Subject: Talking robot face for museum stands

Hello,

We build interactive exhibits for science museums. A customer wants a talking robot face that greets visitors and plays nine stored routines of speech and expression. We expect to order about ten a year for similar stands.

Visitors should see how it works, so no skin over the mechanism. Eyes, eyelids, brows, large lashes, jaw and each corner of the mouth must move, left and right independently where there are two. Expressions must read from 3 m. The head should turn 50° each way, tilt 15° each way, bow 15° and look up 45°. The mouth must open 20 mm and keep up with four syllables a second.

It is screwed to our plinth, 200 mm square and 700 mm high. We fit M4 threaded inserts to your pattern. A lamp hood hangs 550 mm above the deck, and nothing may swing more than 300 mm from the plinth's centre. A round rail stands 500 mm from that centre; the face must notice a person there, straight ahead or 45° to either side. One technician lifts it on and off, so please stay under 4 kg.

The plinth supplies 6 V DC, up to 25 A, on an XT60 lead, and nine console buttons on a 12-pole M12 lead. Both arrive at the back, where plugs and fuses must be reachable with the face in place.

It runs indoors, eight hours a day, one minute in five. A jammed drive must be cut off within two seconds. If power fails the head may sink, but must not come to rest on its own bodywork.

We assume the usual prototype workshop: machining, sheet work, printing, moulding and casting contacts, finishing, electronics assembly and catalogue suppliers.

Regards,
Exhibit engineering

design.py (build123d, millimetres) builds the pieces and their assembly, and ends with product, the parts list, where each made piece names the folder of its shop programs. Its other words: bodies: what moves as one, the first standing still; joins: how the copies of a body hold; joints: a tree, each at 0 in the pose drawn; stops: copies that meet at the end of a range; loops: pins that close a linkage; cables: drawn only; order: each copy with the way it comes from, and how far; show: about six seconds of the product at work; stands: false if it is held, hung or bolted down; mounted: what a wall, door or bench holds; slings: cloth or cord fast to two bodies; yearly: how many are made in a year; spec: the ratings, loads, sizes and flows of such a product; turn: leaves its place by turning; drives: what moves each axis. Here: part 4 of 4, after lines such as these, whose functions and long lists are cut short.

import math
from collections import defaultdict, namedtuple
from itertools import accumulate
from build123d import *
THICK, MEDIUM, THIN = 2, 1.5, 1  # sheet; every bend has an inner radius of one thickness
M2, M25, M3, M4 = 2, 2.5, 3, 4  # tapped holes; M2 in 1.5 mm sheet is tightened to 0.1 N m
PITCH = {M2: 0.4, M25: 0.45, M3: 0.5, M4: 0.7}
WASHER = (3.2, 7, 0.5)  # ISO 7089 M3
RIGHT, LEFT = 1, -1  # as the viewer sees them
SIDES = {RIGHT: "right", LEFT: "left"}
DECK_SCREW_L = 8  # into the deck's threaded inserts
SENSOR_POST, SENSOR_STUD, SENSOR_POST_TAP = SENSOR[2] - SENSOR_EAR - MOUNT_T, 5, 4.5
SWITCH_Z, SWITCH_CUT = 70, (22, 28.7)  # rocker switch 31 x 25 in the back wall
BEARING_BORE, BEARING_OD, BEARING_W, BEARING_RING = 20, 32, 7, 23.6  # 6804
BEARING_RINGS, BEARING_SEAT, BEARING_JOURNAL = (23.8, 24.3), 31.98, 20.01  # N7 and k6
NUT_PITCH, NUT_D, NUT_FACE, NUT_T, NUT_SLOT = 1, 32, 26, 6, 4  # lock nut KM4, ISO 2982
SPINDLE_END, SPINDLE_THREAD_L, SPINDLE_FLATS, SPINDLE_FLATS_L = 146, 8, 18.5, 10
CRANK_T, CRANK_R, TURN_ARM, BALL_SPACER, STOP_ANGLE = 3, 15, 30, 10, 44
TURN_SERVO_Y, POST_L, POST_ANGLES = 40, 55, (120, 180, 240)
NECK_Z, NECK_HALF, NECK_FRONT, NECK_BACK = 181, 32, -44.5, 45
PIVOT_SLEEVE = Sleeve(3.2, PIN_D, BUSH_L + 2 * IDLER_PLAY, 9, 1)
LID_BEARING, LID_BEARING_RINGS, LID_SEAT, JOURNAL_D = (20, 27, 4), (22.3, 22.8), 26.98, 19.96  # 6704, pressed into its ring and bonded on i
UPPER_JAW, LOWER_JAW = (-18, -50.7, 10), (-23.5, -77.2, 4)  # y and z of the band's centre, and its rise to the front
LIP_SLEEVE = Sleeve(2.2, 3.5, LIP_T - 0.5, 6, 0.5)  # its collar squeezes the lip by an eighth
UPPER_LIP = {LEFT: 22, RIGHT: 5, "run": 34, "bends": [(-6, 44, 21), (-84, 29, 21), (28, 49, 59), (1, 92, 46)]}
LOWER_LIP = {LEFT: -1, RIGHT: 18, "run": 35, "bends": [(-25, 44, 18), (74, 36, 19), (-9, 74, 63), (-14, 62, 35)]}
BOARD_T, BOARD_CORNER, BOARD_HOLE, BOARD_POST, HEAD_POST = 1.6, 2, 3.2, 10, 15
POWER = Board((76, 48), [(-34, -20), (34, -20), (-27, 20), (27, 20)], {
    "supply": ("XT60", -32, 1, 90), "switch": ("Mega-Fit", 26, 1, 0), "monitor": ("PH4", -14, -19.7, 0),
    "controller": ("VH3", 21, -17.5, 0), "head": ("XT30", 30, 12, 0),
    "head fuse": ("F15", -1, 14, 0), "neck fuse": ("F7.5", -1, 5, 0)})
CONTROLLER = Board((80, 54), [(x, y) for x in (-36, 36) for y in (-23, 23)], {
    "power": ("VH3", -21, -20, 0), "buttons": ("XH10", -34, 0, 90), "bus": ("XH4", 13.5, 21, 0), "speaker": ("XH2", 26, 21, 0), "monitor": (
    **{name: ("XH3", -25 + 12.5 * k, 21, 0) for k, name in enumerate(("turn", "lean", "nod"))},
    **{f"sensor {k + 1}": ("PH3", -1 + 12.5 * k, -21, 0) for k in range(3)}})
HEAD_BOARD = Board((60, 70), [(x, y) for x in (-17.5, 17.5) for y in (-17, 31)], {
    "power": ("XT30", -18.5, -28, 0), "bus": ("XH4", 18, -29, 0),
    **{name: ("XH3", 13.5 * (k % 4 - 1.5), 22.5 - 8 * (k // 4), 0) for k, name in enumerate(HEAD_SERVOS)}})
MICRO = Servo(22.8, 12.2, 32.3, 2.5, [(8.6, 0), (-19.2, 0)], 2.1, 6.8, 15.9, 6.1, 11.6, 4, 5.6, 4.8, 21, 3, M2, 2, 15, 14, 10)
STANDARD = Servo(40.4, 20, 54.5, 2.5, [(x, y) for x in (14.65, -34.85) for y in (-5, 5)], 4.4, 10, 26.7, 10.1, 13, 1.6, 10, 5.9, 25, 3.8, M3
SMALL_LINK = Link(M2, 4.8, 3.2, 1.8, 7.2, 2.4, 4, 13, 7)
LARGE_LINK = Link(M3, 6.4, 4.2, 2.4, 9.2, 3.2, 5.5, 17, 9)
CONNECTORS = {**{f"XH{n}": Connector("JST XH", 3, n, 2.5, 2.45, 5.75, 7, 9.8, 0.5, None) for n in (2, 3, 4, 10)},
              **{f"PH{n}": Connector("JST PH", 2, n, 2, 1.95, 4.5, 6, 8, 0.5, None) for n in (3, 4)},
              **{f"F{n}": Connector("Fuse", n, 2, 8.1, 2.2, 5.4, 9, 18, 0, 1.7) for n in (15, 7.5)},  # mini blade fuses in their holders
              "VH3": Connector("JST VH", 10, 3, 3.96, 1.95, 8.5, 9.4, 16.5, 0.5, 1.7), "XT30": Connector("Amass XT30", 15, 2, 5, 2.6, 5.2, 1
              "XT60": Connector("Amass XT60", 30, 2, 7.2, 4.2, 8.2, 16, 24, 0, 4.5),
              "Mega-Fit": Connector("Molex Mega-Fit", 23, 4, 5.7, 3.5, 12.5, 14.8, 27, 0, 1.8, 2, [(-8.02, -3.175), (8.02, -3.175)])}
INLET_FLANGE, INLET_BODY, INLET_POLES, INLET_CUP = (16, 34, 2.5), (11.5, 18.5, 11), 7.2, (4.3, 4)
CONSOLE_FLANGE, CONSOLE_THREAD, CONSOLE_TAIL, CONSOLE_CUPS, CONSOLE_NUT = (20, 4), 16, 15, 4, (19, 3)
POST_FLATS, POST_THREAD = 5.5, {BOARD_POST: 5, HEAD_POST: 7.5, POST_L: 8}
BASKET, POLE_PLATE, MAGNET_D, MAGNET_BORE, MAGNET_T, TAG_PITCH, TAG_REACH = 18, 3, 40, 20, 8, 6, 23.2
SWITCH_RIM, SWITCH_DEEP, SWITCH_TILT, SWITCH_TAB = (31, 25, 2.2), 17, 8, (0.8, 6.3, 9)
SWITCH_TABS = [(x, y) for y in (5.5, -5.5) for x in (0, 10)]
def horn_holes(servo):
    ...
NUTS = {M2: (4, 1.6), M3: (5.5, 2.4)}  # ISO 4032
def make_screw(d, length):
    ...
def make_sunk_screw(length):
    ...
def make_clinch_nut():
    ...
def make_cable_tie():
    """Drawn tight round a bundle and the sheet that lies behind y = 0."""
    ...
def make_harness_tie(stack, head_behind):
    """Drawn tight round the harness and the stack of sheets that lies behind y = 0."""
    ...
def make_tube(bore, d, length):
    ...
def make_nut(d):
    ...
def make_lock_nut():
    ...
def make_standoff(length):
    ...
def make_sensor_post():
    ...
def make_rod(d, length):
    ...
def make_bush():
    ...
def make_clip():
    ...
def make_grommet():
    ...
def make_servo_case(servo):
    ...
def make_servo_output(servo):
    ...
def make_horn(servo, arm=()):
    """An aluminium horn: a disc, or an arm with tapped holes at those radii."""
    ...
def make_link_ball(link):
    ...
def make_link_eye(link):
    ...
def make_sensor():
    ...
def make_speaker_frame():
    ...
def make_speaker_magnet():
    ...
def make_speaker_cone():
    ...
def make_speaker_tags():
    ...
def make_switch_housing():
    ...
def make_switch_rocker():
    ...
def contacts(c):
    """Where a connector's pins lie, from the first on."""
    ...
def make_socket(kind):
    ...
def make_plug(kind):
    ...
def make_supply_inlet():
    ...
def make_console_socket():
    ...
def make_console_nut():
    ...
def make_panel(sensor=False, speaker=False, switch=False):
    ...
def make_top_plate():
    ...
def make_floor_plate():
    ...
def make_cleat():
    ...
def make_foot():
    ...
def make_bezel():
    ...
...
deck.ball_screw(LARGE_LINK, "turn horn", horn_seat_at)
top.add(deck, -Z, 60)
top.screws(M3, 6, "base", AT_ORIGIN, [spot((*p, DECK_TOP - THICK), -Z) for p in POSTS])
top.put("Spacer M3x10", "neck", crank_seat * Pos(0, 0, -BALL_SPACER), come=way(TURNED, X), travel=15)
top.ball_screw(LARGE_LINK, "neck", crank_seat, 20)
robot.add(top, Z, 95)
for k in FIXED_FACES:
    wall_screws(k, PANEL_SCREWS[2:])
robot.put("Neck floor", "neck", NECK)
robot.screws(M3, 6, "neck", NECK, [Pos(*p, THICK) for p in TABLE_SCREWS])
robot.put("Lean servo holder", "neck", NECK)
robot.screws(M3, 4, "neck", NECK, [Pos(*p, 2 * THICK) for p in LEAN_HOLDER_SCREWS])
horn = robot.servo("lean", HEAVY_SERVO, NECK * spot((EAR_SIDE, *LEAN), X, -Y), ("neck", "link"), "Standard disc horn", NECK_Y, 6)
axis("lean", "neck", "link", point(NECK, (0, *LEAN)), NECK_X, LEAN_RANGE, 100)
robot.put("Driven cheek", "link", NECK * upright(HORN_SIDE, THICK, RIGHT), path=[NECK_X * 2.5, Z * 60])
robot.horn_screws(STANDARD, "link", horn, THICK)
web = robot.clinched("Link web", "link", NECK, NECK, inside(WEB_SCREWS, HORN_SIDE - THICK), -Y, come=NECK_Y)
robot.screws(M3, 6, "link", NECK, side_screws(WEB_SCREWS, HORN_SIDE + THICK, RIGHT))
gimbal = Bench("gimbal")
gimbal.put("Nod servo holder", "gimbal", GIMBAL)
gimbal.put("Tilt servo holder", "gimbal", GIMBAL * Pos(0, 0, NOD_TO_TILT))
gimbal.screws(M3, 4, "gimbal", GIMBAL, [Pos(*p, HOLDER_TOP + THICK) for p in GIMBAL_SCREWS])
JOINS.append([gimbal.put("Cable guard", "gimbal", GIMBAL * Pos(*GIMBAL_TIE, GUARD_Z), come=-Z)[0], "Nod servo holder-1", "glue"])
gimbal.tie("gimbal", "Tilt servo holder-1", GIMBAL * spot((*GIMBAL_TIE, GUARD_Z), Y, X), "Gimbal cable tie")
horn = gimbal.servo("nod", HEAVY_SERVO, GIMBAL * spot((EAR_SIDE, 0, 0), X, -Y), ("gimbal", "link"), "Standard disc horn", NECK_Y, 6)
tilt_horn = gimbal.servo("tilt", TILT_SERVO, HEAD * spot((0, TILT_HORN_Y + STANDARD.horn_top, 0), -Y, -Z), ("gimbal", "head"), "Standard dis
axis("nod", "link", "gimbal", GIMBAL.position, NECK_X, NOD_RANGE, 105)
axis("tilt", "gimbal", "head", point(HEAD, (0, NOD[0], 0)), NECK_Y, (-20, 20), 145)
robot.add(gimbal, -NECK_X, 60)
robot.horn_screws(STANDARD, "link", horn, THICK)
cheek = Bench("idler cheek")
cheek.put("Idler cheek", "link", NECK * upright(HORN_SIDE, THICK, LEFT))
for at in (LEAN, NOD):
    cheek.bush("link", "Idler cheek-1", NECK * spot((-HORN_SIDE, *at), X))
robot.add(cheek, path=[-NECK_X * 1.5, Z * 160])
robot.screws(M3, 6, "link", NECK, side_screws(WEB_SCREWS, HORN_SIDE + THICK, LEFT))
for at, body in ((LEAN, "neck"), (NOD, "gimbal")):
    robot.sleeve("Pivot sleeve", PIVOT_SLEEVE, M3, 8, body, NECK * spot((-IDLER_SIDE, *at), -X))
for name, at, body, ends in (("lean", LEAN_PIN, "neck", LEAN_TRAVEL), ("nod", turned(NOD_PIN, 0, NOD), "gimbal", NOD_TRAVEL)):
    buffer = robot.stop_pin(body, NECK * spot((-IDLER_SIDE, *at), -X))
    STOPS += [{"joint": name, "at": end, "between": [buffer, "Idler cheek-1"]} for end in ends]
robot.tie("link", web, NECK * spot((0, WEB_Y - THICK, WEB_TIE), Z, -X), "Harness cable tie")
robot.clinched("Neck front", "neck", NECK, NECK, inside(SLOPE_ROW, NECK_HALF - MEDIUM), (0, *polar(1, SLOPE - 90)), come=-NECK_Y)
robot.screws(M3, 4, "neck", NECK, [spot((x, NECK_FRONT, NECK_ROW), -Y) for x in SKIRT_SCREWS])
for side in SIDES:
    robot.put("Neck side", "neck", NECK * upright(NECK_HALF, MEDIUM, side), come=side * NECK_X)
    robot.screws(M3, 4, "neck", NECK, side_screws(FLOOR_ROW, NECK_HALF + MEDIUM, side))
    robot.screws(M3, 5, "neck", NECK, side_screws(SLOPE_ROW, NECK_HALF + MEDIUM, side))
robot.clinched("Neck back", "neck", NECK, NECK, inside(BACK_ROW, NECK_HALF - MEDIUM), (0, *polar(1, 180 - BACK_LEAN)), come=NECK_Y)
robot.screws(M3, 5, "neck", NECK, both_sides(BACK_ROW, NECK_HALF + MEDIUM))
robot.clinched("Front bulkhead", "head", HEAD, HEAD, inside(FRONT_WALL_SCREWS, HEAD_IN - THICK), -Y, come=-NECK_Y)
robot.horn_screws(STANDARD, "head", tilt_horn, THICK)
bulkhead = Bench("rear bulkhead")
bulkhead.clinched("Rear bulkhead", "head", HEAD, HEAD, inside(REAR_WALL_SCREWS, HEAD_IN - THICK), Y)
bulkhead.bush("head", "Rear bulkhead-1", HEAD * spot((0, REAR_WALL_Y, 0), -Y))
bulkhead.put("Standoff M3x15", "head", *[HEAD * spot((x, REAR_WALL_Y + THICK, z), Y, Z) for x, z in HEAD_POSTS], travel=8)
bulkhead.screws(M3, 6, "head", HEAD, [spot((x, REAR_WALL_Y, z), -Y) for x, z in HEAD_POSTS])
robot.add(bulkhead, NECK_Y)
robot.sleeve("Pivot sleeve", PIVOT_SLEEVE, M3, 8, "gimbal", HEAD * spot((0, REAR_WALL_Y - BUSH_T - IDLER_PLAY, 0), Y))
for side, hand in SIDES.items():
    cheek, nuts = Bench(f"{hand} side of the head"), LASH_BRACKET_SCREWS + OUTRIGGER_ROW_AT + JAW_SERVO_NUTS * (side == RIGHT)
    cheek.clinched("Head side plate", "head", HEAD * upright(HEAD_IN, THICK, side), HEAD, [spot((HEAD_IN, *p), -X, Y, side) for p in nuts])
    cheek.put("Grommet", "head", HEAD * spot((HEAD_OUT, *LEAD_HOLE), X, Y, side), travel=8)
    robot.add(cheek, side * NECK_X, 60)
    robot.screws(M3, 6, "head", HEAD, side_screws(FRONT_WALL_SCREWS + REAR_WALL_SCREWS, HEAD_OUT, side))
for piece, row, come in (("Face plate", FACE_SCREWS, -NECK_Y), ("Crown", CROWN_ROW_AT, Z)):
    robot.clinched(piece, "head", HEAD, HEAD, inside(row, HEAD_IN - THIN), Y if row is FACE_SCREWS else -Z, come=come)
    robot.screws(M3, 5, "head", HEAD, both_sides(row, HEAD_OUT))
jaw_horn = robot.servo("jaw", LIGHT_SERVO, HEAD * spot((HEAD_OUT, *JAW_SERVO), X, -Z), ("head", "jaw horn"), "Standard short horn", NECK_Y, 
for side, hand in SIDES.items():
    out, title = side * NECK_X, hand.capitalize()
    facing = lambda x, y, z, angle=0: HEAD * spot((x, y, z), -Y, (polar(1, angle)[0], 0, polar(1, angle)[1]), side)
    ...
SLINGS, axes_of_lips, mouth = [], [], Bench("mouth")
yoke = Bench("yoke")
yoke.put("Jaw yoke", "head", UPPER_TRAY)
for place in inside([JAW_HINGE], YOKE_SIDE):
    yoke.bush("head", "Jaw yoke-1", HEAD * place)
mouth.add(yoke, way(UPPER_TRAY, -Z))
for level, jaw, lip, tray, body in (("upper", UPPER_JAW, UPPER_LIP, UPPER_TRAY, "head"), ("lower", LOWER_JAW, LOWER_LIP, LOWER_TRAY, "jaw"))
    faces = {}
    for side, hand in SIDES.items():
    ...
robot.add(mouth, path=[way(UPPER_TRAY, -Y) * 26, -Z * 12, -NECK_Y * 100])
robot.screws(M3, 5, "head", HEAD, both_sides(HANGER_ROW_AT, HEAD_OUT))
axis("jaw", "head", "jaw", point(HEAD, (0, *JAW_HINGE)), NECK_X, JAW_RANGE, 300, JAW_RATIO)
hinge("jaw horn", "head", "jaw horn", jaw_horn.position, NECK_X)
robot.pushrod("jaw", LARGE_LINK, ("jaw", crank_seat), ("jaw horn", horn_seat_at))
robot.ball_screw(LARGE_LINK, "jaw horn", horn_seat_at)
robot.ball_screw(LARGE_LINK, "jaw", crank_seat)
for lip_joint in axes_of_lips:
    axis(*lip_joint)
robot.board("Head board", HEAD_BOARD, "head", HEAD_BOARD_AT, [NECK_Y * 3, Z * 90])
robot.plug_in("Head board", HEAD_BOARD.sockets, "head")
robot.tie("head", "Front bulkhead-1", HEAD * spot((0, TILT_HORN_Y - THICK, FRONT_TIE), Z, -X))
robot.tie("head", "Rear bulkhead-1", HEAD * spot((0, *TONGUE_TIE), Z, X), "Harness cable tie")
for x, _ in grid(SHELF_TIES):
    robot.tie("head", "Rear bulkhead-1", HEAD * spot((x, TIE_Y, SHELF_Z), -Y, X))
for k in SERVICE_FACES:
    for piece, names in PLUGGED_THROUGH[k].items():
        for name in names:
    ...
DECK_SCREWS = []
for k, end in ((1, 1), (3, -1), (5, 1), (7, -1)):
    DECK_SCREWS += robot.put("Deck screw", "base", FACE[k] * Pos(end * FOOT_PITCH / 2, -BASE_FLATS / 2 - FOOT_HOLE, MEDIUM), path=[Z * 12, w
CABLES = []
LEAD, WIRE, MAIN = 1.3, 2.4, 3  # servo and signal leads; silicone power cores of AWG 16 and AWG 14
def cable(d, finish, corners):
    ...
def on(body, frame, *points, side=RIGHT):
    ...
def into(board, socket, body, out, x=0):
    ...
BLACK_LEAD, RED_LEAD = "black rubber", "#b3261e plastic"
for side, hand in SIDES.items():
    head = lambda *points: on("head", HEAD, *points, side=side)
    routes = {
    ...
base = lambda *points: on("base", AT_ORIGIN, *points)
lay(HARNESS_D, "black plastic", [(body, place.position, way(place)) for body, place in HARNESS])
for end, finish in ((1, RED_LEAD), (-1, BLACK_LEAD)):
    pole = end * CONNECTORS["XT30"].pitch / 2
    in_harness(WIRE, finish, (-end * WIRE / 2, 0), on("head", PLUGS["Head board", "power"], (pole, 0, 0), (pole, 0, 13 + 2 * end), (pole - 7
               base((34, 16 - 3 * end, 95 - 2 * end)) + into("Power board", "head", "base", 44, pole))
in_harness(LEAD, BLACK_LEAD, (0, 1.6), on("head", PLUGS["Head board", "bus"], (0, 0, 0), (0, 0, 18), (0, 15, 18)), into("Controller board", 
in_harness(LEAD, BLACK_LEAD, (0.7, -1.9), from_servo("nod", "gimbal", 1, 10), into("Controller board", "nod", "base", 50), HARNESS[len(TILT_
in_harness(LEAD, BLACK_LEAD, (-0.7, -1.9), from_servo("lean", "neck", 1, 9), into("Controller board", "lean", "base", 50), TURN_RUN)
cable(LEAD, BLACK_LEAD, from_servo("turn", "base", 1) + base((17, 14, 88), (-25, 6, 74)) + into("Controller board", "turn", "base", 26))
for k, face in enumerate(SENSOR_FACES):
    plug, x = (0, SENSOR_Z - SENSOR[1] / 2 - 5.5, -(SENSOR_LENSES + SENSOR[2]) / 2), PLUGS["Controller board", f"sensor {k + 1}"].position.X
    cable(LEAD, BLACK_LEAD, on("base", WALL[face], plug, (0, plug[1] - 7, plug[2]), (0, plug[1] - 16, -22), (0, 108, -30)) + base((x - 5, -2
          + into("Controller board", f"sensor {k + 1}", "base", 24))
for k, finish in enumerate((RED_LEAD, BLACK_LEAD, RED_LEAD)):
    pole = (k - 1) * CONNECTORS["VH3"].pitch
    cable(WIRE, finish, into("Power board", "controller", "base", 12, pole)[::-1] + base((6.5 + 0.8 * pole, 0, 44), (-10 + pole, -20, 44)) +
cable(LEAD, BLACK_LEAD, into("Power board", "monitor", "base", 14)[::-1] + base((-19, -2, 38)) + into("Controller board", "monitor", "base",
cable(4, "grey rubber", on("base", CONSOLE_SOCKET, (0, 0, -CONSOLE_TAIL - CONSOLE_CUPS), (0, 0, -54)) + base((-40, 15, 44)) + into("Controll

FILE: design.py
for end, finish in ((1, RED_LEAD), (-1, BLACK_LEAD)):
    pole, cup = end * INLET_POLES / 2, -INLET_BODY[2] - INLET_CUP[1]
    cable(MAIN, finish, on("base", SUPPLY_INLET, (0, pole, cup), (0, pole, cup - 17 + 3 * end)) + base((-2, 33 + pole, 64)) + into("Power board", "supply", "base", 27, pole))
    cable(LEAD, finish, on("base", SPEAKER_AT, *[(end * TAG_PITCH / 2, -TAG_REACH - drop, -BASKET - 1.25) for drop in (0, 10 - end)]) + base((8, -50, 42 + end), (34 + end, -48, 44 + end), (34 + end, -16, 46))
          + into("Controller board", "speaker", "base", 20, end * 1.25))
for pin, (x, y) in zip(contacts(CONNECTORS["Mega-Fit"]), SWITCH_TABS):
    tip, rise = -SWITCH_DEEP - SWITCH_TAB[2], SWITCH_Z + x - PLUGS["Power board", "switch"].position.Z
    cable(WIRE, RED_LEAD, on("base", PLUGS["Power board", "switch"], (*pin, 0), (*pin, 6), (pin[0] + 5, pin[1] - 8, rise)) + on("base", SWITCH_AT, (x, y, tip - 23 + y / 2), (x, y, tip)))


if __name__ == "__main__":
    assembly = Compound(children=[
        *placed("Floor plate", make_floor_plate()),  # Floor plate
        *placed("Top plate", make_top_plate()),  # Top plate
        *placed("Speaker panel", make_panel(sensor=True, speaker=True)),  # Speaker panel
        *placed("Sensor panel", make_panel(sensor=True)),  # Sensor panel
        *placed("Plain panel", make_panel()),  # Plain panel
        *placed("Switch panel", make_panel(switch=True)),  # Switch panel
        *placed("Cleat", make_cleat()),  # Cleat
        *placed("Foot", make_foot()),  # Foot
        *placed("Sensor bezel", make_bezel()),  # Sensor bezel
        *placed("Sensor mount", make_sensor_mount()),  # Sensor mount
        *placed("Speaker bracket", make_speaker_bracket()),  # Speaker bracket
        *placed("Speaker gasket", make_speaker_gasket()),  # Speaker gasket
        *placed("Power board", make_board(POWER)),  # Power board
        *placed("Controller board", make_board(CONTROLLER)),  # Controller board
        *placed("Head board", make_board(HEAD_BOARD)),  # Head board
        *placed("Bearing housing", make_housing()),  # Bearing housing
        *placed("Spindle", make_spindle()),  # Spindle
        *placed("Bearing spacer", make_bearing_spacer()),  # Bearing spacer
        *placed("Turn crank", make_turn_crank()),  # Turn crank
        *placed("Servo deck", make_servo_deck()),  # Servo deck
        *placed("Neck floor", make_neck_floor()),  # Neck floor
        *placed("Neck side", make_neck_side()),  # Neck side
        *placed("Neck front", make_neck_front()),  # Neck front
        *placed("Neck back", make_neck_back()),  # Neck back
        *placed("Lean servo holder", make_lean_holder()),  # Lean servo holder
        *placed("Driven cheek", make_link_cheek(driven=True)),  # Driven cheek
        *placed("Idler cheek", make_link_cheek(driven=False)),  # Idler cheek
        *placed("Link web", make_link_web()),  # Link web
        *placed("Nod servo holder", make_nod_holder()),  # Nod servo holder
        *placed("Tilt servo holder", make_tilt_holder()),  # Tilt servo holder
        *placed("Cable guard", make_cable_guard()),  # Cable guard
        *placed("Stop buffer", make_buffer()),  # Stop buffer
        *placed("Pivot sleeve", make_sleeve(PIVOT_SLEEVE)),  # Pivot sleeve
        *placed("Lip sleeve", make_sleeve(LIP_SLEEVE)),  # Lip sleeve
        *placed("Head side plate", make_head_side()),  # Head side plate
        *placed("Front bulkhead", make_front_bulkhead()),  # Front bulkhead
        *placed("Rear bulkhead", make_rear_bulkhead()),  # Rear bulkhead
        *placed("Face plate", make_face_plate()),  # Face plate
        *placed("Crown", make_crown()),  # Crown
        *placed("Right eye outrigger", make_outrigger(RIGHT)),  # Right eye outrigger
        *placed("Left eye outrigger", make_outrigger(LEFT)),  # Left eye outrigger
        *placed("Eye lever", make_eye_lever()),  # Eye lever
        *placed("Right eye cradle", make_eye_cradle(RIGHT)),  # Right eye cradle
        *placed("Left eye cradle", make_eye_cradle(LEFT)),  # Left eye cradle
        *placed("Eyeball", make_eyeball()),  # Eyeball
        *placed("Pupil", make_pupil()),  # Pupil
        *placed("Lid ring", make_lid_ring()),  # Lid ring
        *placed("Right lid", make_lid(RIGHT)),  # Right lid
        *placed("Left lid", make_lid(LEFT)),  # Left lid
        *placed("Right brow", make_brow(RIGHT)),  # Right brow
        *placed("Left brow", make_brow(LEFT)),  # Left brow
        *placed("Right brow arm", make_brow_arm(RIGHT)),  # Right brow arm
        *placed("Left brow arm", make_brow_arm(LEFT)),  # Left brow arm
        *placed("Right brow bracket", make_brow_bracket(RIGHT)),  # Right brow bracket
        *placed("Left brow bracket", make_brow_bracket(LEFT)),  # Left brow bracket
        *placed("Right lash blade", make_lash_blade(RIGHT)),  # Right lash blade
        *placed("Left lash blade", make_lash_blade(LEFT)),  # Left lash blade
        *placed("Right lash bracket", make_lash_bracket(RIGHT)),  # Right lash bracket
        *placed("Left lash bracket", make_lash_bracket(LEFT)),  # Left lash bracket
        *placed("Lash hub", make_lash_hub()),  # Lash hub
        *placed("Lash pin", make_lash_pin()),  # Lash pin
        *placed("Jaw hanger", make_hanger()),  # Jaw hanger
        *placed("Jaw yoke", make_yoke()),  # Jaw yoke
        *placed("Upper jaw tray", make_tray(lower=False)),  # Upper jaw tray
        *placed("Lower jaw tray", make_tray(lower=True)),  # Lower jaw tray
        *placed("Jaw band", make_band()),  # Jaw band
        *placed("Upper lip", make_lip(UPPER_JAW, UPPER_LIP)),  # Upper lip
        *placed("Lower lip", make_lip(LOWER_JAW, LOWER_LIP)),  # Lower lip
        *placed("Micro servo case", make_servo_case(MICRO)),  # Micro servo case
        *placed("Micro servo output", make_servo_output(MICRO)),  # Micro servo output
        *placed("Standard servo case", make_servo_case(STANDARD)),  # Standard servo case
        *placed("Standard servo output", make_servo_output(STANDARD)),  # Standard servo output
        *placed("Digital servo case", make_servo_case(STANDARD)),  # Digital servo case
        *placed("Digital servo output", make_servo_output(STANDARD)),  # Digital servo output
        *placed("High-torque servo case", make_servo_case(STANDARD)),  # High-torque servo case
        *placed("High-torque servo output", make_servo_output(STANDARD)),  # High-torque servo output
        *placed("Micro disc horn", make_horn(*HORNS["Micro disc horn"])),  # Micro disc horn
        *placed("Micro short horn", make_horn(*HORNS["Micro short horn"])),  # Micro short horn
        *placed("Micro long horn", make_horn(*HORNS["Micro long horn"])),  # Micro long horn
        *placed("Standard disc horn", make_horn(*HORNS["Standard disc horn"])),  # Standard disc horn
        *placed("Standard arm horn", make_horn(*HORNS["Standard arm horn"])),  # Standard arm horn
        *placed("Standard short horn", make_horn(*HORNS["Standard short horn"])),  # Standard short horn
        *placed("Ball link M2 ball", make_link_ball(SMALL_LINK)),  # Ball link M2 ball
        *placed("Ball link M2 eye", make_link_eye(SMALL_LINK)),  # Ball link M2 eye
        *placed("Ball link M3 ball", make_link_ball(LARGE_LINK)),  # Ball link M3 ball
        *placed("Ball link M3 eye", make_link_eye(LARGE_LINK)),  # Ball link M3 eye
        *placed("Threaded rod M2x28", make_rod(M2, 28)),  # Threaded rod M2x28
        *placed("Threaded rod M2x32", make_rod(M2, 32)),  # Threaded rod M2x32
        *placed("Threaded rod M3x22", make_rod(M3, 22)),  # Threaded rod M3x22
        *placed("Threaded rod M3x48", make_rod(M3, 48)),  # Threaded rod M3x48
        *placed("Bearing inner ring", make_tube(BEARING_BORE, BEARING_RINGS[0], BEARING_W)),  # Bearing inner ring
        *placed("Bearing outer ring", make_tube(BEARING_RINGS[1], BEARING_OD, BEARING_W)),  # Bearing outer ring
        *placed("Lid bearing inner ring", make_tube(LID_BEARING[0], LID_BEARING_RINGS[0], LID_BEARING[2])),  # Lid bearing inner ring
        *placed("Lid bearing outer ring", make_tube(LID_BEARING_RINGS[1], *LID_BEARING[1:])),  # Lid bearing outer ring
        *placed("Lock nut with thread lock", make_lock_nut()),  # Lock nut with thread lock
        *placed("Flanged bush", make_bush()),  # Flanged bush
        *placed("Retaining clip", make_clip()),  # Retaining clip
        *placed("Standoff M3x10", make_standoff(BOARD_POST)),  # Standoff M3x10
        *placed("Standoff M3x15", make_standoff(HEAD_POST)),  # Standoff M3x15
        *placed("Standoff M3x55", make_standoff(POST_L)),  # Standoff M3x55
        *placed("Sensor standoff", make_sensor_post()),  # Sensor standoff
        *placed("Spacer M3x10", make_tube(3.2, 6, BALL_SPACER)),  # Spacer M3x10
        *placed("Washer M3", make_tube(*WASHER)),  # Washer M3
        *placed("Grommet", make_grommet()),  # Grommet
        *placed("Distance sensor", make_sensor()),  # Distance sensor
        *placed("Speaker frame", make_speaker_frame()),  # Speaker frame
        *placed("Speaker magnet", make_speaker_magnet()),  # Speaker magnet
        *placed("Speaker cone", make_speaker_cone()),  # Speaker cone
        *placed("Speaker tags", make_speaker_tags()),  # Speaker tags
        *placed("Switch housing", make_switch_housing()),  # Switch housing
        *placed("Switch rocker", make_switch_rocker()),  # Switch rocker
        *placed("Supply inlet", make_supply_inlet()),  # Supply inlet
        *placed("Console socket", make_console_socket()),  # Console socket
        *placed("Console socket nut", make_console_nut()),  # Console socket nut
        *placed("Socket XT60", make_socket("XT60")),  # Socket XT60
        *placed("Plug XT60", make_plug("XT60")),  # Plug XT60
        *placed("Socket Mega-Fit", make_socket("Mega-Fit")),  # Socket Mega-Fit
        *placed("Plug Mega-Fit", make_plug("Mega-Fit")),  # Plug Mega-Fit
        *placed("Socket XH2", make_socket("XH2")),  # Socket XH2
        *placed("Plug XH2", make_plug("XH2")),  # Plug XH2
        *placed("Socket XH3", make_socket("XH3")),  # Socket XH3
        *placed("Plug XH3", make_plug("XH3")),  # Plug XH3
        *placed("Socket XH4", make_socket("XH4")),  # Socket XH4
        *placed("Plug XH4", make_plug("XH4")),  # Plug XH4
        *placed("Socket XH10", make_socket("XH10")),  # Socket XH10
        *placed("Plug XH10", make_plug("XH10")),  # Plug XH10
        *placed("Socket PH3", make_socket("PH3")),  # Socket PH3
        *placed("Plug PH3", make_plug("PH3")),  # Plug PH3
        *placed("Socket PH4", make_socket("PH4")),  # Socket PH4
        *placed("Plug PH4", make_plug("PH4")),  # Plug PH4
        *placed("Socket XT30", make_socket("XT30")),  # Socket XT30
        *placed("Plug XT30", make_plug("XT30")),  # Plug XT30
        *placed("Socket VH3", make_socket("VH3")),  # Socket VH3
        *placed("Plug VH3", make_plug("VH3")),  # Plug VH3
        *placed("Socket F15", make_socket("F15")),  # Socket F15
        *placed("Plug F15", make_plug("F15")),  # Plug F15
        *placed("Socket F7.5", make_socket("F7.5")),  # Socket F7.5
        *placed("Plug F7.5", make_plug("F7.5")),  # Plug F7.5
        *placed("Screw M2x3 with thread lock", make_screw(M2, 3)),  # Screw M2x3 with thread lock
        *placed("Screw M2x4 with thread lock", make_screw(M2, 4)),  # Screw M2x4 with thread lock
        *placed("Screw M2x5 with thread lock", make_screw(M2, 5)),  # Screw M2x5 with thread lock
        *placed("Screw M2x6 with thread lock", make_screw(M2, 6)),  # Screw M2x6 with thread lock
        *placed("Screw M2x8 with thread lock", make_screw(M2, 8)),  # Screw M2x8 with thread lock
        *placed("Screw M2x10 with thread lock", make_screw(M2, 10)),  # Screw M2x10 with thread lock
        *placed("Screw M2.5x4 with nylon patch", make_screw(M25, 4)),  # Screw M2.5x4 with nylon patch
        *placed("Screw M2.5x5 with nylon patch", make_screw(M25, 5)),  # Screw M2.5x5 with nylon patch
        *placed("Screw M2.5x8 with thread lock", make_screw(M25, 8)),  # Screw M2.5x8 with thread lock

        *placed("Screw M3x4 with thread lock", make_screw(M3, 4)),  # Screw M3x4 with thread lock
        *placed("Screw M3x5 with thread lock", make_screw(M3, 5)),  # Screw M3x5 with thread lock
        *placed("Screw M3x5 with nylon patch", make_screw(M3, 5)),  # Screw M3x5 with nylon patch
        *placed("Screw M3x6 with thread lock", make_screw(M3, 6)),  # Screw M3x6 with thread lock
        *placed("Screw M3x8 with thread lock", make_screw(M3, 8)),  # Screw M3x8 with thread lock
        *placed("Screw M3x8 with nylon patch", make_screw(M3, 8)),  # Screw M3x8 with nylon patch
        *placed("Screw M3x10 with thread lock", make_screw(M3, 10)),  # Screw M3x10 with thread lock
        *placed("Screw M3x20 with thread lock", make_screw(M3, 20)),  # Screw M3x20 with thread lock
        *placed("Screw M4x6 with thread lock", make_screw(M4, 6)),  # Screw M4x6 with thread lock
        *placed("Countersunk screw M3x6 with thread lock", make_sunk_screw(6)),  # Countersunk screw M3x6 with thread lock
        *placed("Countersunk screw M3x12 with thread lock", make_sunk_screw(12)),  # Countersunk screw M3x12 with thread lock
        *placed("Nut M2", make_nut(M2)),  # Nut M2
        *placed("Nut M3", make_nut(M3)),  # Nut M3
        *placed("Clinch nut M3", make_clinch_nut()),  # Clinch nut M3
        *placed("Cable tie", make_cable_tie()),  # Cable tie
        *placed("Harness cable tie", make_harness_tie(THICK, head_behind=False)),  # Harness cable tie
        *placed("Gimbal cable tie", make_harness_tie(2 * THICK + THIN, head_behind=True)),  # Gimbal cable tie
        *placed("Deck screw", make_screw(M4, DECK_SCREW_L)),  # Deck screw
    ])


def made(material, finish):
    return {"material": material, "finish": finish}


def tapped(d, places, low, high):
    return [{"male": False, "d": d, "pitch": PITCH[d], "from": [*p, low], "to": [*p, high]} for p in places]


SHEET, BAR, STAINLESS = "aluminium 5052-H32", "aluminium 6061-T6", "stainless steel 304"
FORMING_GRADE = "S355MC to EN 10149-2"
SATIN, DARK, BLACK, YELLOW = "aluminium", "#55565a paint", "#1e1e20 paint", "#e3bb3c paint"
both = lambda title: [f"{hand.capitalize()} {title}" for hand in SIDES.values()]
MADE = {
    **dict.fromkeys(["Speaker panel", "Sensor panel", "Plain panel", "Switch panel", "Sensor mount", "Speaker bracket", "Turn crank", "Servo deck", "Neck side",
                     "Neck front", "Neck back", "Driven cheek", "Idler cheek", "Link web", "Head side plate", "Face plate", "Eye lever", "Jaw hanger", "Jaw yoke", "Upper jaw tray",
                     "Jaw band", *both("eye cradle"), *both("brow arm"), *both("brow bracket")], made(SHEET, SATIN)),
    **dict.fromkeys(["Neck floor", "Lean servo holder", "Nod servo holder", "Tilt servo holder", "Lower jaw tray"], made("structural steel S355", "zinc steel")),  # they bear their servos' stall torque
    **dict.fromkeys(["Top plate", *both("lash bracket")], made(SHEET, DARK)),
    **dict.fromkeys(["Front bulkhead", "Rear bulkhead", *both("brow")], made(SHEET, BLACK)),
    **dict.fromkeys([*both("lid"), *both("lash blade")], made(SHEET, YELLOW)),
    "Crown": made(SHEET, "#a8202c paint"),
    **dict.fromkeys(["Bearing housing", "Bearing spacer", *both("eye outrigger"), "Lid ring", "Lash hub"], made(BAR, SATIN)),
    "Floor plate": made("steel DC01", "zinc steel"),
    **dict.fromkeys(["Stop buffer", "Cable guard"], made("rubber NBR", "black rubber")),
    "Speaker gasket": made("foam", "black rubber"),
    "Spindle": {**made("stainless steel 303", "stainless steel"),
                "threads": [{"male": True, "d": BEARING_BORE, "pitch": NUT_PITCH, "from": [0, 0, SPINDLE_END - NECK_Z], "to": [0, 0, SPINDLE_END + SPINDLE_THREAD_L - NECK_Z]}]},
    "Cleat": made("aluminium 6063-T6", SATIN),
    "Foot": made(STAINLESS, "stainless steel"),
    **dict.fromkeys(["Pivot sleeve", "Lip sleeve", "Lash pin"], made("stainless steel 303", "stainless steel")),
    "Sensor bezel": made("acrylic", "white plastic"),
    "Eyeball": made("resin", "#cfc8b4 plastic"),
    "Pupil": made("acrylic", "black plastic"),
    **dict.fromkeys(["Upper lip", "Lower lip"], made("silicone", "#9c4a36 plastic")),
    **dict.fromkeys(["Power board", "Controller board", "Head board"], made("FR4", "green plastic")),
}
for title, model in ((m.title, m) for m in (MICRO_SERVO, LIGHT_SERVO, TILT_SERVO, HEAVY_SERVO)):
    spline_top = model.frame.up + model.frame.collar_h + model.frame.spline_h
    BOUGHT[f"{title} case"] = {"bought": model.bought, "material": "PA6-GF30", "finish": "black plastic", "grams": model.grams[0]}
    BOUGHT[f"{title} output"] = {"bought": model.bought, "material": "brass", "finish": "brass", "grams": model.grams[1],
                                 "threads": tapped(model.frame.screw, [(0, 0)], spline_top, spline_top - model.frame.spline_h - 1)}
for title, (frame, arm) in HORNS.items():
    BOUGHT[title] = {"bought": f"aluminium servo horn, {frame.teeth} teeth, " + (f"arm {arm[-1]} long" if arm else f"disc {frame.disc} across"), "material": "aluminium", "finish": "aluminium",
                     "threads": tapped(frame.screw, [(r, 0) for r in arm] or horn_holes(frame), frame.horn_top, frame.horn_top - frame.horn_t)}
for link in (SMALL_LINK, LARGE_LINK):
    name = f"ball link for M{link.thread} rod, ball {link.ball} with stand-off"
    BOUGHT[f"Ball link M{link.thread} ball"] = {"bought": name, "material": "steel", "finish": "chrome"}
    BOUGHT[f"Ball link M{link.thread} eye"] = {"bought": name, "material": "PA6", "finish": "black plastic",
                                               "threads": [{"male": False, "d": link.thread, "pitch": PITCH[link.thread], "from": [link.reach, 0, 0], "to": [link.bare - 1, 0, 0]}]}
BOUGHT.update({title: {"bought": f"ROD M{d}x{length}", "finish": "stainless steel"} for title, (d, length) in RODS.items()})
for kind, c in CONNECTORS.items():
    series, colour = f"{c.series} {{}}, {c.pins} pins, {c.pitch} pitch, {c.amps} A", {"Amass": "yellow plastic", "Molex": "black plastic", "JST": "white plastic", "Fuse": "black plastic"}[c.series.split()[0]]
    BOUGHT[f"Socket {kind}"] = {"bought": series.format("header"), "material": "PA6", "finish": colour}
    BOUGHT[f"Plug {kind}"] = {"bought": series.format("plug with its contacts"), "material": "PA6", "finish": colour}
SPEAKER, SWITCH = "full-range loudspeaker 52 x 52 x 32, 8 ohm, 5 W", "rectangular rocker switch 31 x 25, cut-out 28.5 x 22, 2-pole, 16 A"
CONSOLE, THIN_BEARING = "M12 panel socket with its M16 nut, A-coded, 12 solder cups, 30 V, 1.5 A", "ball bearing 6704ZZ, 20 x 27 x 4"
BOUGHT.update({
    **{f"Socket F{n}": {"bought": "mini blade fuse holder for circuit boards, 2 pins", "material": "PA6", "finish": "black plastic"} for n in (15, 7.5)},
    **{f"Plug F{n}": {"bought": f"mini blade fuse {n} A", "material": "PA6", "finish": colour} for n, colour in ((15, "#2f6fb5 plastic"), (7.5, "#7a4a2b plastic"))},
    "Bearing inner ring": {"bought": "BEARING 6804"},
    "Bearing outer ring": {"bought": "BEARING 6804"},
    "Lid bearing inner ring": {"bought": THIN_BEARING, "material": "bearing steel 100Cr6", "finish": "steel", "grams": 2.4},
    "Lid bearing outer ring": {"bought": THIN_BEARING, "material": "bearing steel 100Cr6", "finish": "steel", "grams": 3.5},
    "Lock nut with thread lock": {"bought": "bearing lock nut KM4, M20x1, 32 across, 6 high", "material": "steel", "finish": "steel", "grams": 19,
                 "threads": [{"male": False, "d": BEARING_BORE, "pitch": NUT_PITCH, "from": [0, 0, 0], "to": [0, 0, NUT_T]}]},
    "Flanged bush": {"bought": "flanged plain bush 6 x 8 x 4, flange 12, plastic", "material": "acetal (POM)", "finish": "dark grey plastic", "grams": 0.22},
    "Retaining clip": {"bought": "DIN6799 4", "flexible": True},
    **{f"Standoff M3x{length}": {"bought": f"hexagon standoff M3 x {length}, female-female, 5.5 across flats, brass", "material": "brass", "finish": "brass",
                                 "threads": tapped(M3, [(0, 0)], 0, POST_THREAD[length]) + tapped(M3, [(0, 0)], length, length - POST_THREAD[length])} for length in POST_THREAD},
    "Sensor standoff": {"bought": f"male-female hexagon standoff M3 x {SENSOR_POST:g} + {SENSOR_STUD}, 5.5 across flats, brass", "material": "brass", "finish": "brass",
                        "threads": tapped(M3, [(0, 0)], SENSOR_POST, SENSOR_POST - SENSOR_POST_TAP) + [{"male": True, "d": M3, "pitch": PITCH[M3], "from": [0, 0, 0], "to": [0, 0, -SENSOR_STUD]}]},
    "Spacer M3x10": {"bought": "aluminium round spacer M3 x 10, plain, outside 6", "material": "aluminium", "finish": "aluminium", "grams": 0.55},
    "Washer M3": {"bought": "ISO7089 M3", "finish": "stainless steel"},
    "Grommet": {"bought": "rubber grommet for a 20 mm hole, 20 x 15, 2 mm panel", "material": "rubber", "finish": "black rubber", "grams": 1.99, "flexible": True},
    "Distance sensor": {"bought": "infrared distance sensor Sharp GP2D12, 10 to 80 cm, 5 V 33 mA", "material": "ABS", "finish": "black plastic", "grams": 3.6},
    "Speaker frame": {"bought": SPEAKER, "material": "zinc steel", "finish": "zinc steel", "grams": 67},
    "Speaker magnet": {"bought": SPEAKER, "material": "hard ferrite", "finish": "black ferrite", "grams": 37},
    "Speaker tags": {"bought": SPEAKER, "material": "tinned brass on fibre board", "finish": "tin", "grams": 0.4},
    "Speaker cone": {"bought": SPEAKER, "material": "paper", "finish": "black paper", "grams": 1.4, "flexible": True},
    "Switch housing": {"bought": SWITCH, "material": "PA6", "finish": "black plastic", "grams": 10.9},
    "Switch rocker": {"bought": SWITCH, "material": "PA6", "finish": "black plastic", "grams": 3.6},
    **{f"Nut M{d}": {"bought": f"ISO4032 M{d}", "finish": "stainless steel"} for d in NUTS},
    "Clinch nut M3": {"bought": "CLINCH M3", "finish": "zinc steel"},
    **dict.fromkeys(["Cable tie", "Harness cable tie", "Gimbal cable tie"], {"bought": "cable tie 2.5 x 100, nylon, 80 N", "material": "PA6", "finish": "black plastic", "flexible": True}),
    "Deck screw": {"bought": f"ISO7380 M4x{DECK_SCREW_L}", "finish": "stainless steel"},
    "Supply inlet": {"bought": "Amass XT60 panel plug with flange, 2 pins, 30 A", "material": "PA6", "finish": "yellow plastic", "grams": 6},
    "Console socket": {"bought": CONSOLE, "material": "brass, nickel plated", "finish": "nickel", "grams": 21.6,
                       "threads": [{"male": True, "d": CONSOLE_THREAD, "pitch": 1.5, "from": [0, 0, -CONSOLE_TAIL], "to": [0, 0, 0]}]},
    "Console socket nut": {"bought": CONSOLE, "material": "brass, nickel plated", "finish": "nickel", "grams": 2.8,
                           "threads": [{"male": False, "d": CONSOLE_THREAD, "pitch": 1.5, "from": [0, 0, 0], "to": [0, 0, CONSOLE_NUT[1]]}]},
})


def lips(upper, lower, twist=0):
    """The four horns' moves for lips that rise so far from their bands' lines, the right corners by twist more."""
    return {f"{level} {hand} lip": jaw[2] + rise + side * twist - lip[side] for side, hand in SIDES.items()
            for level, jaw, lip, rise in (("upper", UPPER_JAW, UPPER_LIP, upper), ("lower", LOWER_JAW, LOWER_LIP, lower))}


product = {
    "name": "Talking robot face",
    "yearly": 10,
    "pieces": {**{name: {"folder": name.lower().replace(" ", "_"), **piece} for name, piece in MADE.items()}, **BOUGHT},
    "bodies": dict(BODIES),
    "joins": JOINS,
    # Lean, nod, tilt and jaw have their whole ranges together, and so have brow, lid and eye. The ranges are the controller's.
    # The lean and the nod meet rubber buffers 1.5 degrees beyond each end, and their zeros are trimmed to the middle between them. The buffers also catch the head
    # when the servo rail is off; its chin then stays clear of the neck box over the whole ranges of tilt and jaw.
    # The lips are soft, and press on each other as the mouth shuts. A lip's front follows the mean of its two horns, and the routines keep that
    # within 10 degrees of its band's line; the rest of a horn's range twists one corner against the other.
    "joints": JOINTS,
    "stops": STOPS,
    "loops": LOOPS,
    "drives": DRIVES,
    "slings": SLINGS,
    # Supply: 6 V, 25 A from the exhibit's cabinet, to the XT60 plug (30 A) in the back wall, and by AWG 14 to a second XT60 on the power board.
    #   All 19 drives at stall take 19.1 A, and the logic 0.75 A. Each servo holds its own driver and potentiometer, and has no brake.
    # The two poles of the rocker switch (16 A each) cut all 19 drives; its four wires end in one Mega-Fit plug (23 A). The two branches are of AWG 16:
    #   Head, 12.6 A: 15 A blade fuse, XT30 plugs (15 A); tilt 2 A, jaw 1.5 A and fourteen micro servos of 0.65 A; pulses from the head board's PCA9685.
    #   Neck, 6.5 A: 7.5 A blade fuse, VH plugs (10 A); turn 1.5 A, lean and nod 2.5 A each; pulses from the processor.
    #   Each servo has its own polyfuse against a short in its XH socket (3 A) or its three-core lead: 0.75 A for a micro servo, 1.6 to 2.6 A for the others.
    # Stall cut-off: on the power board each branch runs through a 2 milliohm shunt with an INA219 and through a MOSFET, which is off until the processor turns it on.
    #   Each routine is stored with the currents that it takes; a branch that stays 0.4 A above them for a second is cut.
    # Logic rail, 6 V, unswitched, from the neck's fuse through a 1.1 A polyfuse: to the controller's 5 V, 2 A regulator for the amplifier with its speaker (0.61 A at a crest)
    #   and the three distance sensors (0.1 A), whose PH plugs fit no servo socket, and from it 3.3 V for the processor and the sound memory. The processor reads
    #   the sensors on analogue inputs and nine console buttons through the M12 socket in the back wall, and reaches the head board and the power board on four-core bus leads.
    "cables": CABLES,
    "order": robot.steps,
    "show": [
        {"move": {"switch": 2 * SWITCH_TILT}, "seconds": 0.2},
        {"move": {"turn": 13, "nod": -10, "left lid": 35, "right eye pan": -17, "left eye pan": -17, **lips(0, 0)}, "seconds": 0.8},
        {"move": {"jaw": 16, "nod": -28, "lean": -10, "right brow": 15, "left brow": 15, "right lash": 15, "left lash": 15, **lips(8, -8)}, "seconds": 0.7},
        {"move": {"jaw": 0, "nod": -12, "lean": 2, "right lid": -50, "left lid": -15, "right brow": -12, "left brow": -10, "right lash": -15, "left lash": -15, **lips(0, 0)}, "seconds": 0.6},
        {"move": {"jaw": 15, "nod": 0, "lean": 14, "right lid": -4, "left lid": 35, "right eye tilt": 12, "left eye tilt": 17, **lips(6, 0)}, "seconds": 0.6},
        {"move": {"turn": 55, "tilt": 12, "nod": -14, "lean": 0, "jaw": 2, "right eye pan": 8, "left eye pan": 8, "right eye tilt": -16, "left eye tilt": -11,
                  "right brow": 0, "left brow": 12, "right lash": 0, "left lash": 0, **lips(-6, -8)}, "seconds": 1.0},
        {"move": {"turn": -25, "tilt": -12, "jaw": 16, "right eye pan": -40, "left eye pan": -40, "right eye tilt": 8, "left eye tilt": 13, "right brow": 12, "left brow": 0,
                  **lips(4, 0, 16)}, "seconds": 1.4},
        {"move": {drive["joint"]: 0 for drive in DRIVES}, "seconds": 0.9},
    ],
    "stands": False,
    "mounted": [f"Foot-{k + 1}" for k in range(len(PLACES["Foot"]))] + DECK_SCREWS,
    "spec": {"grams": 2900, "volts": 6, "size": [None, None, 440]},
}
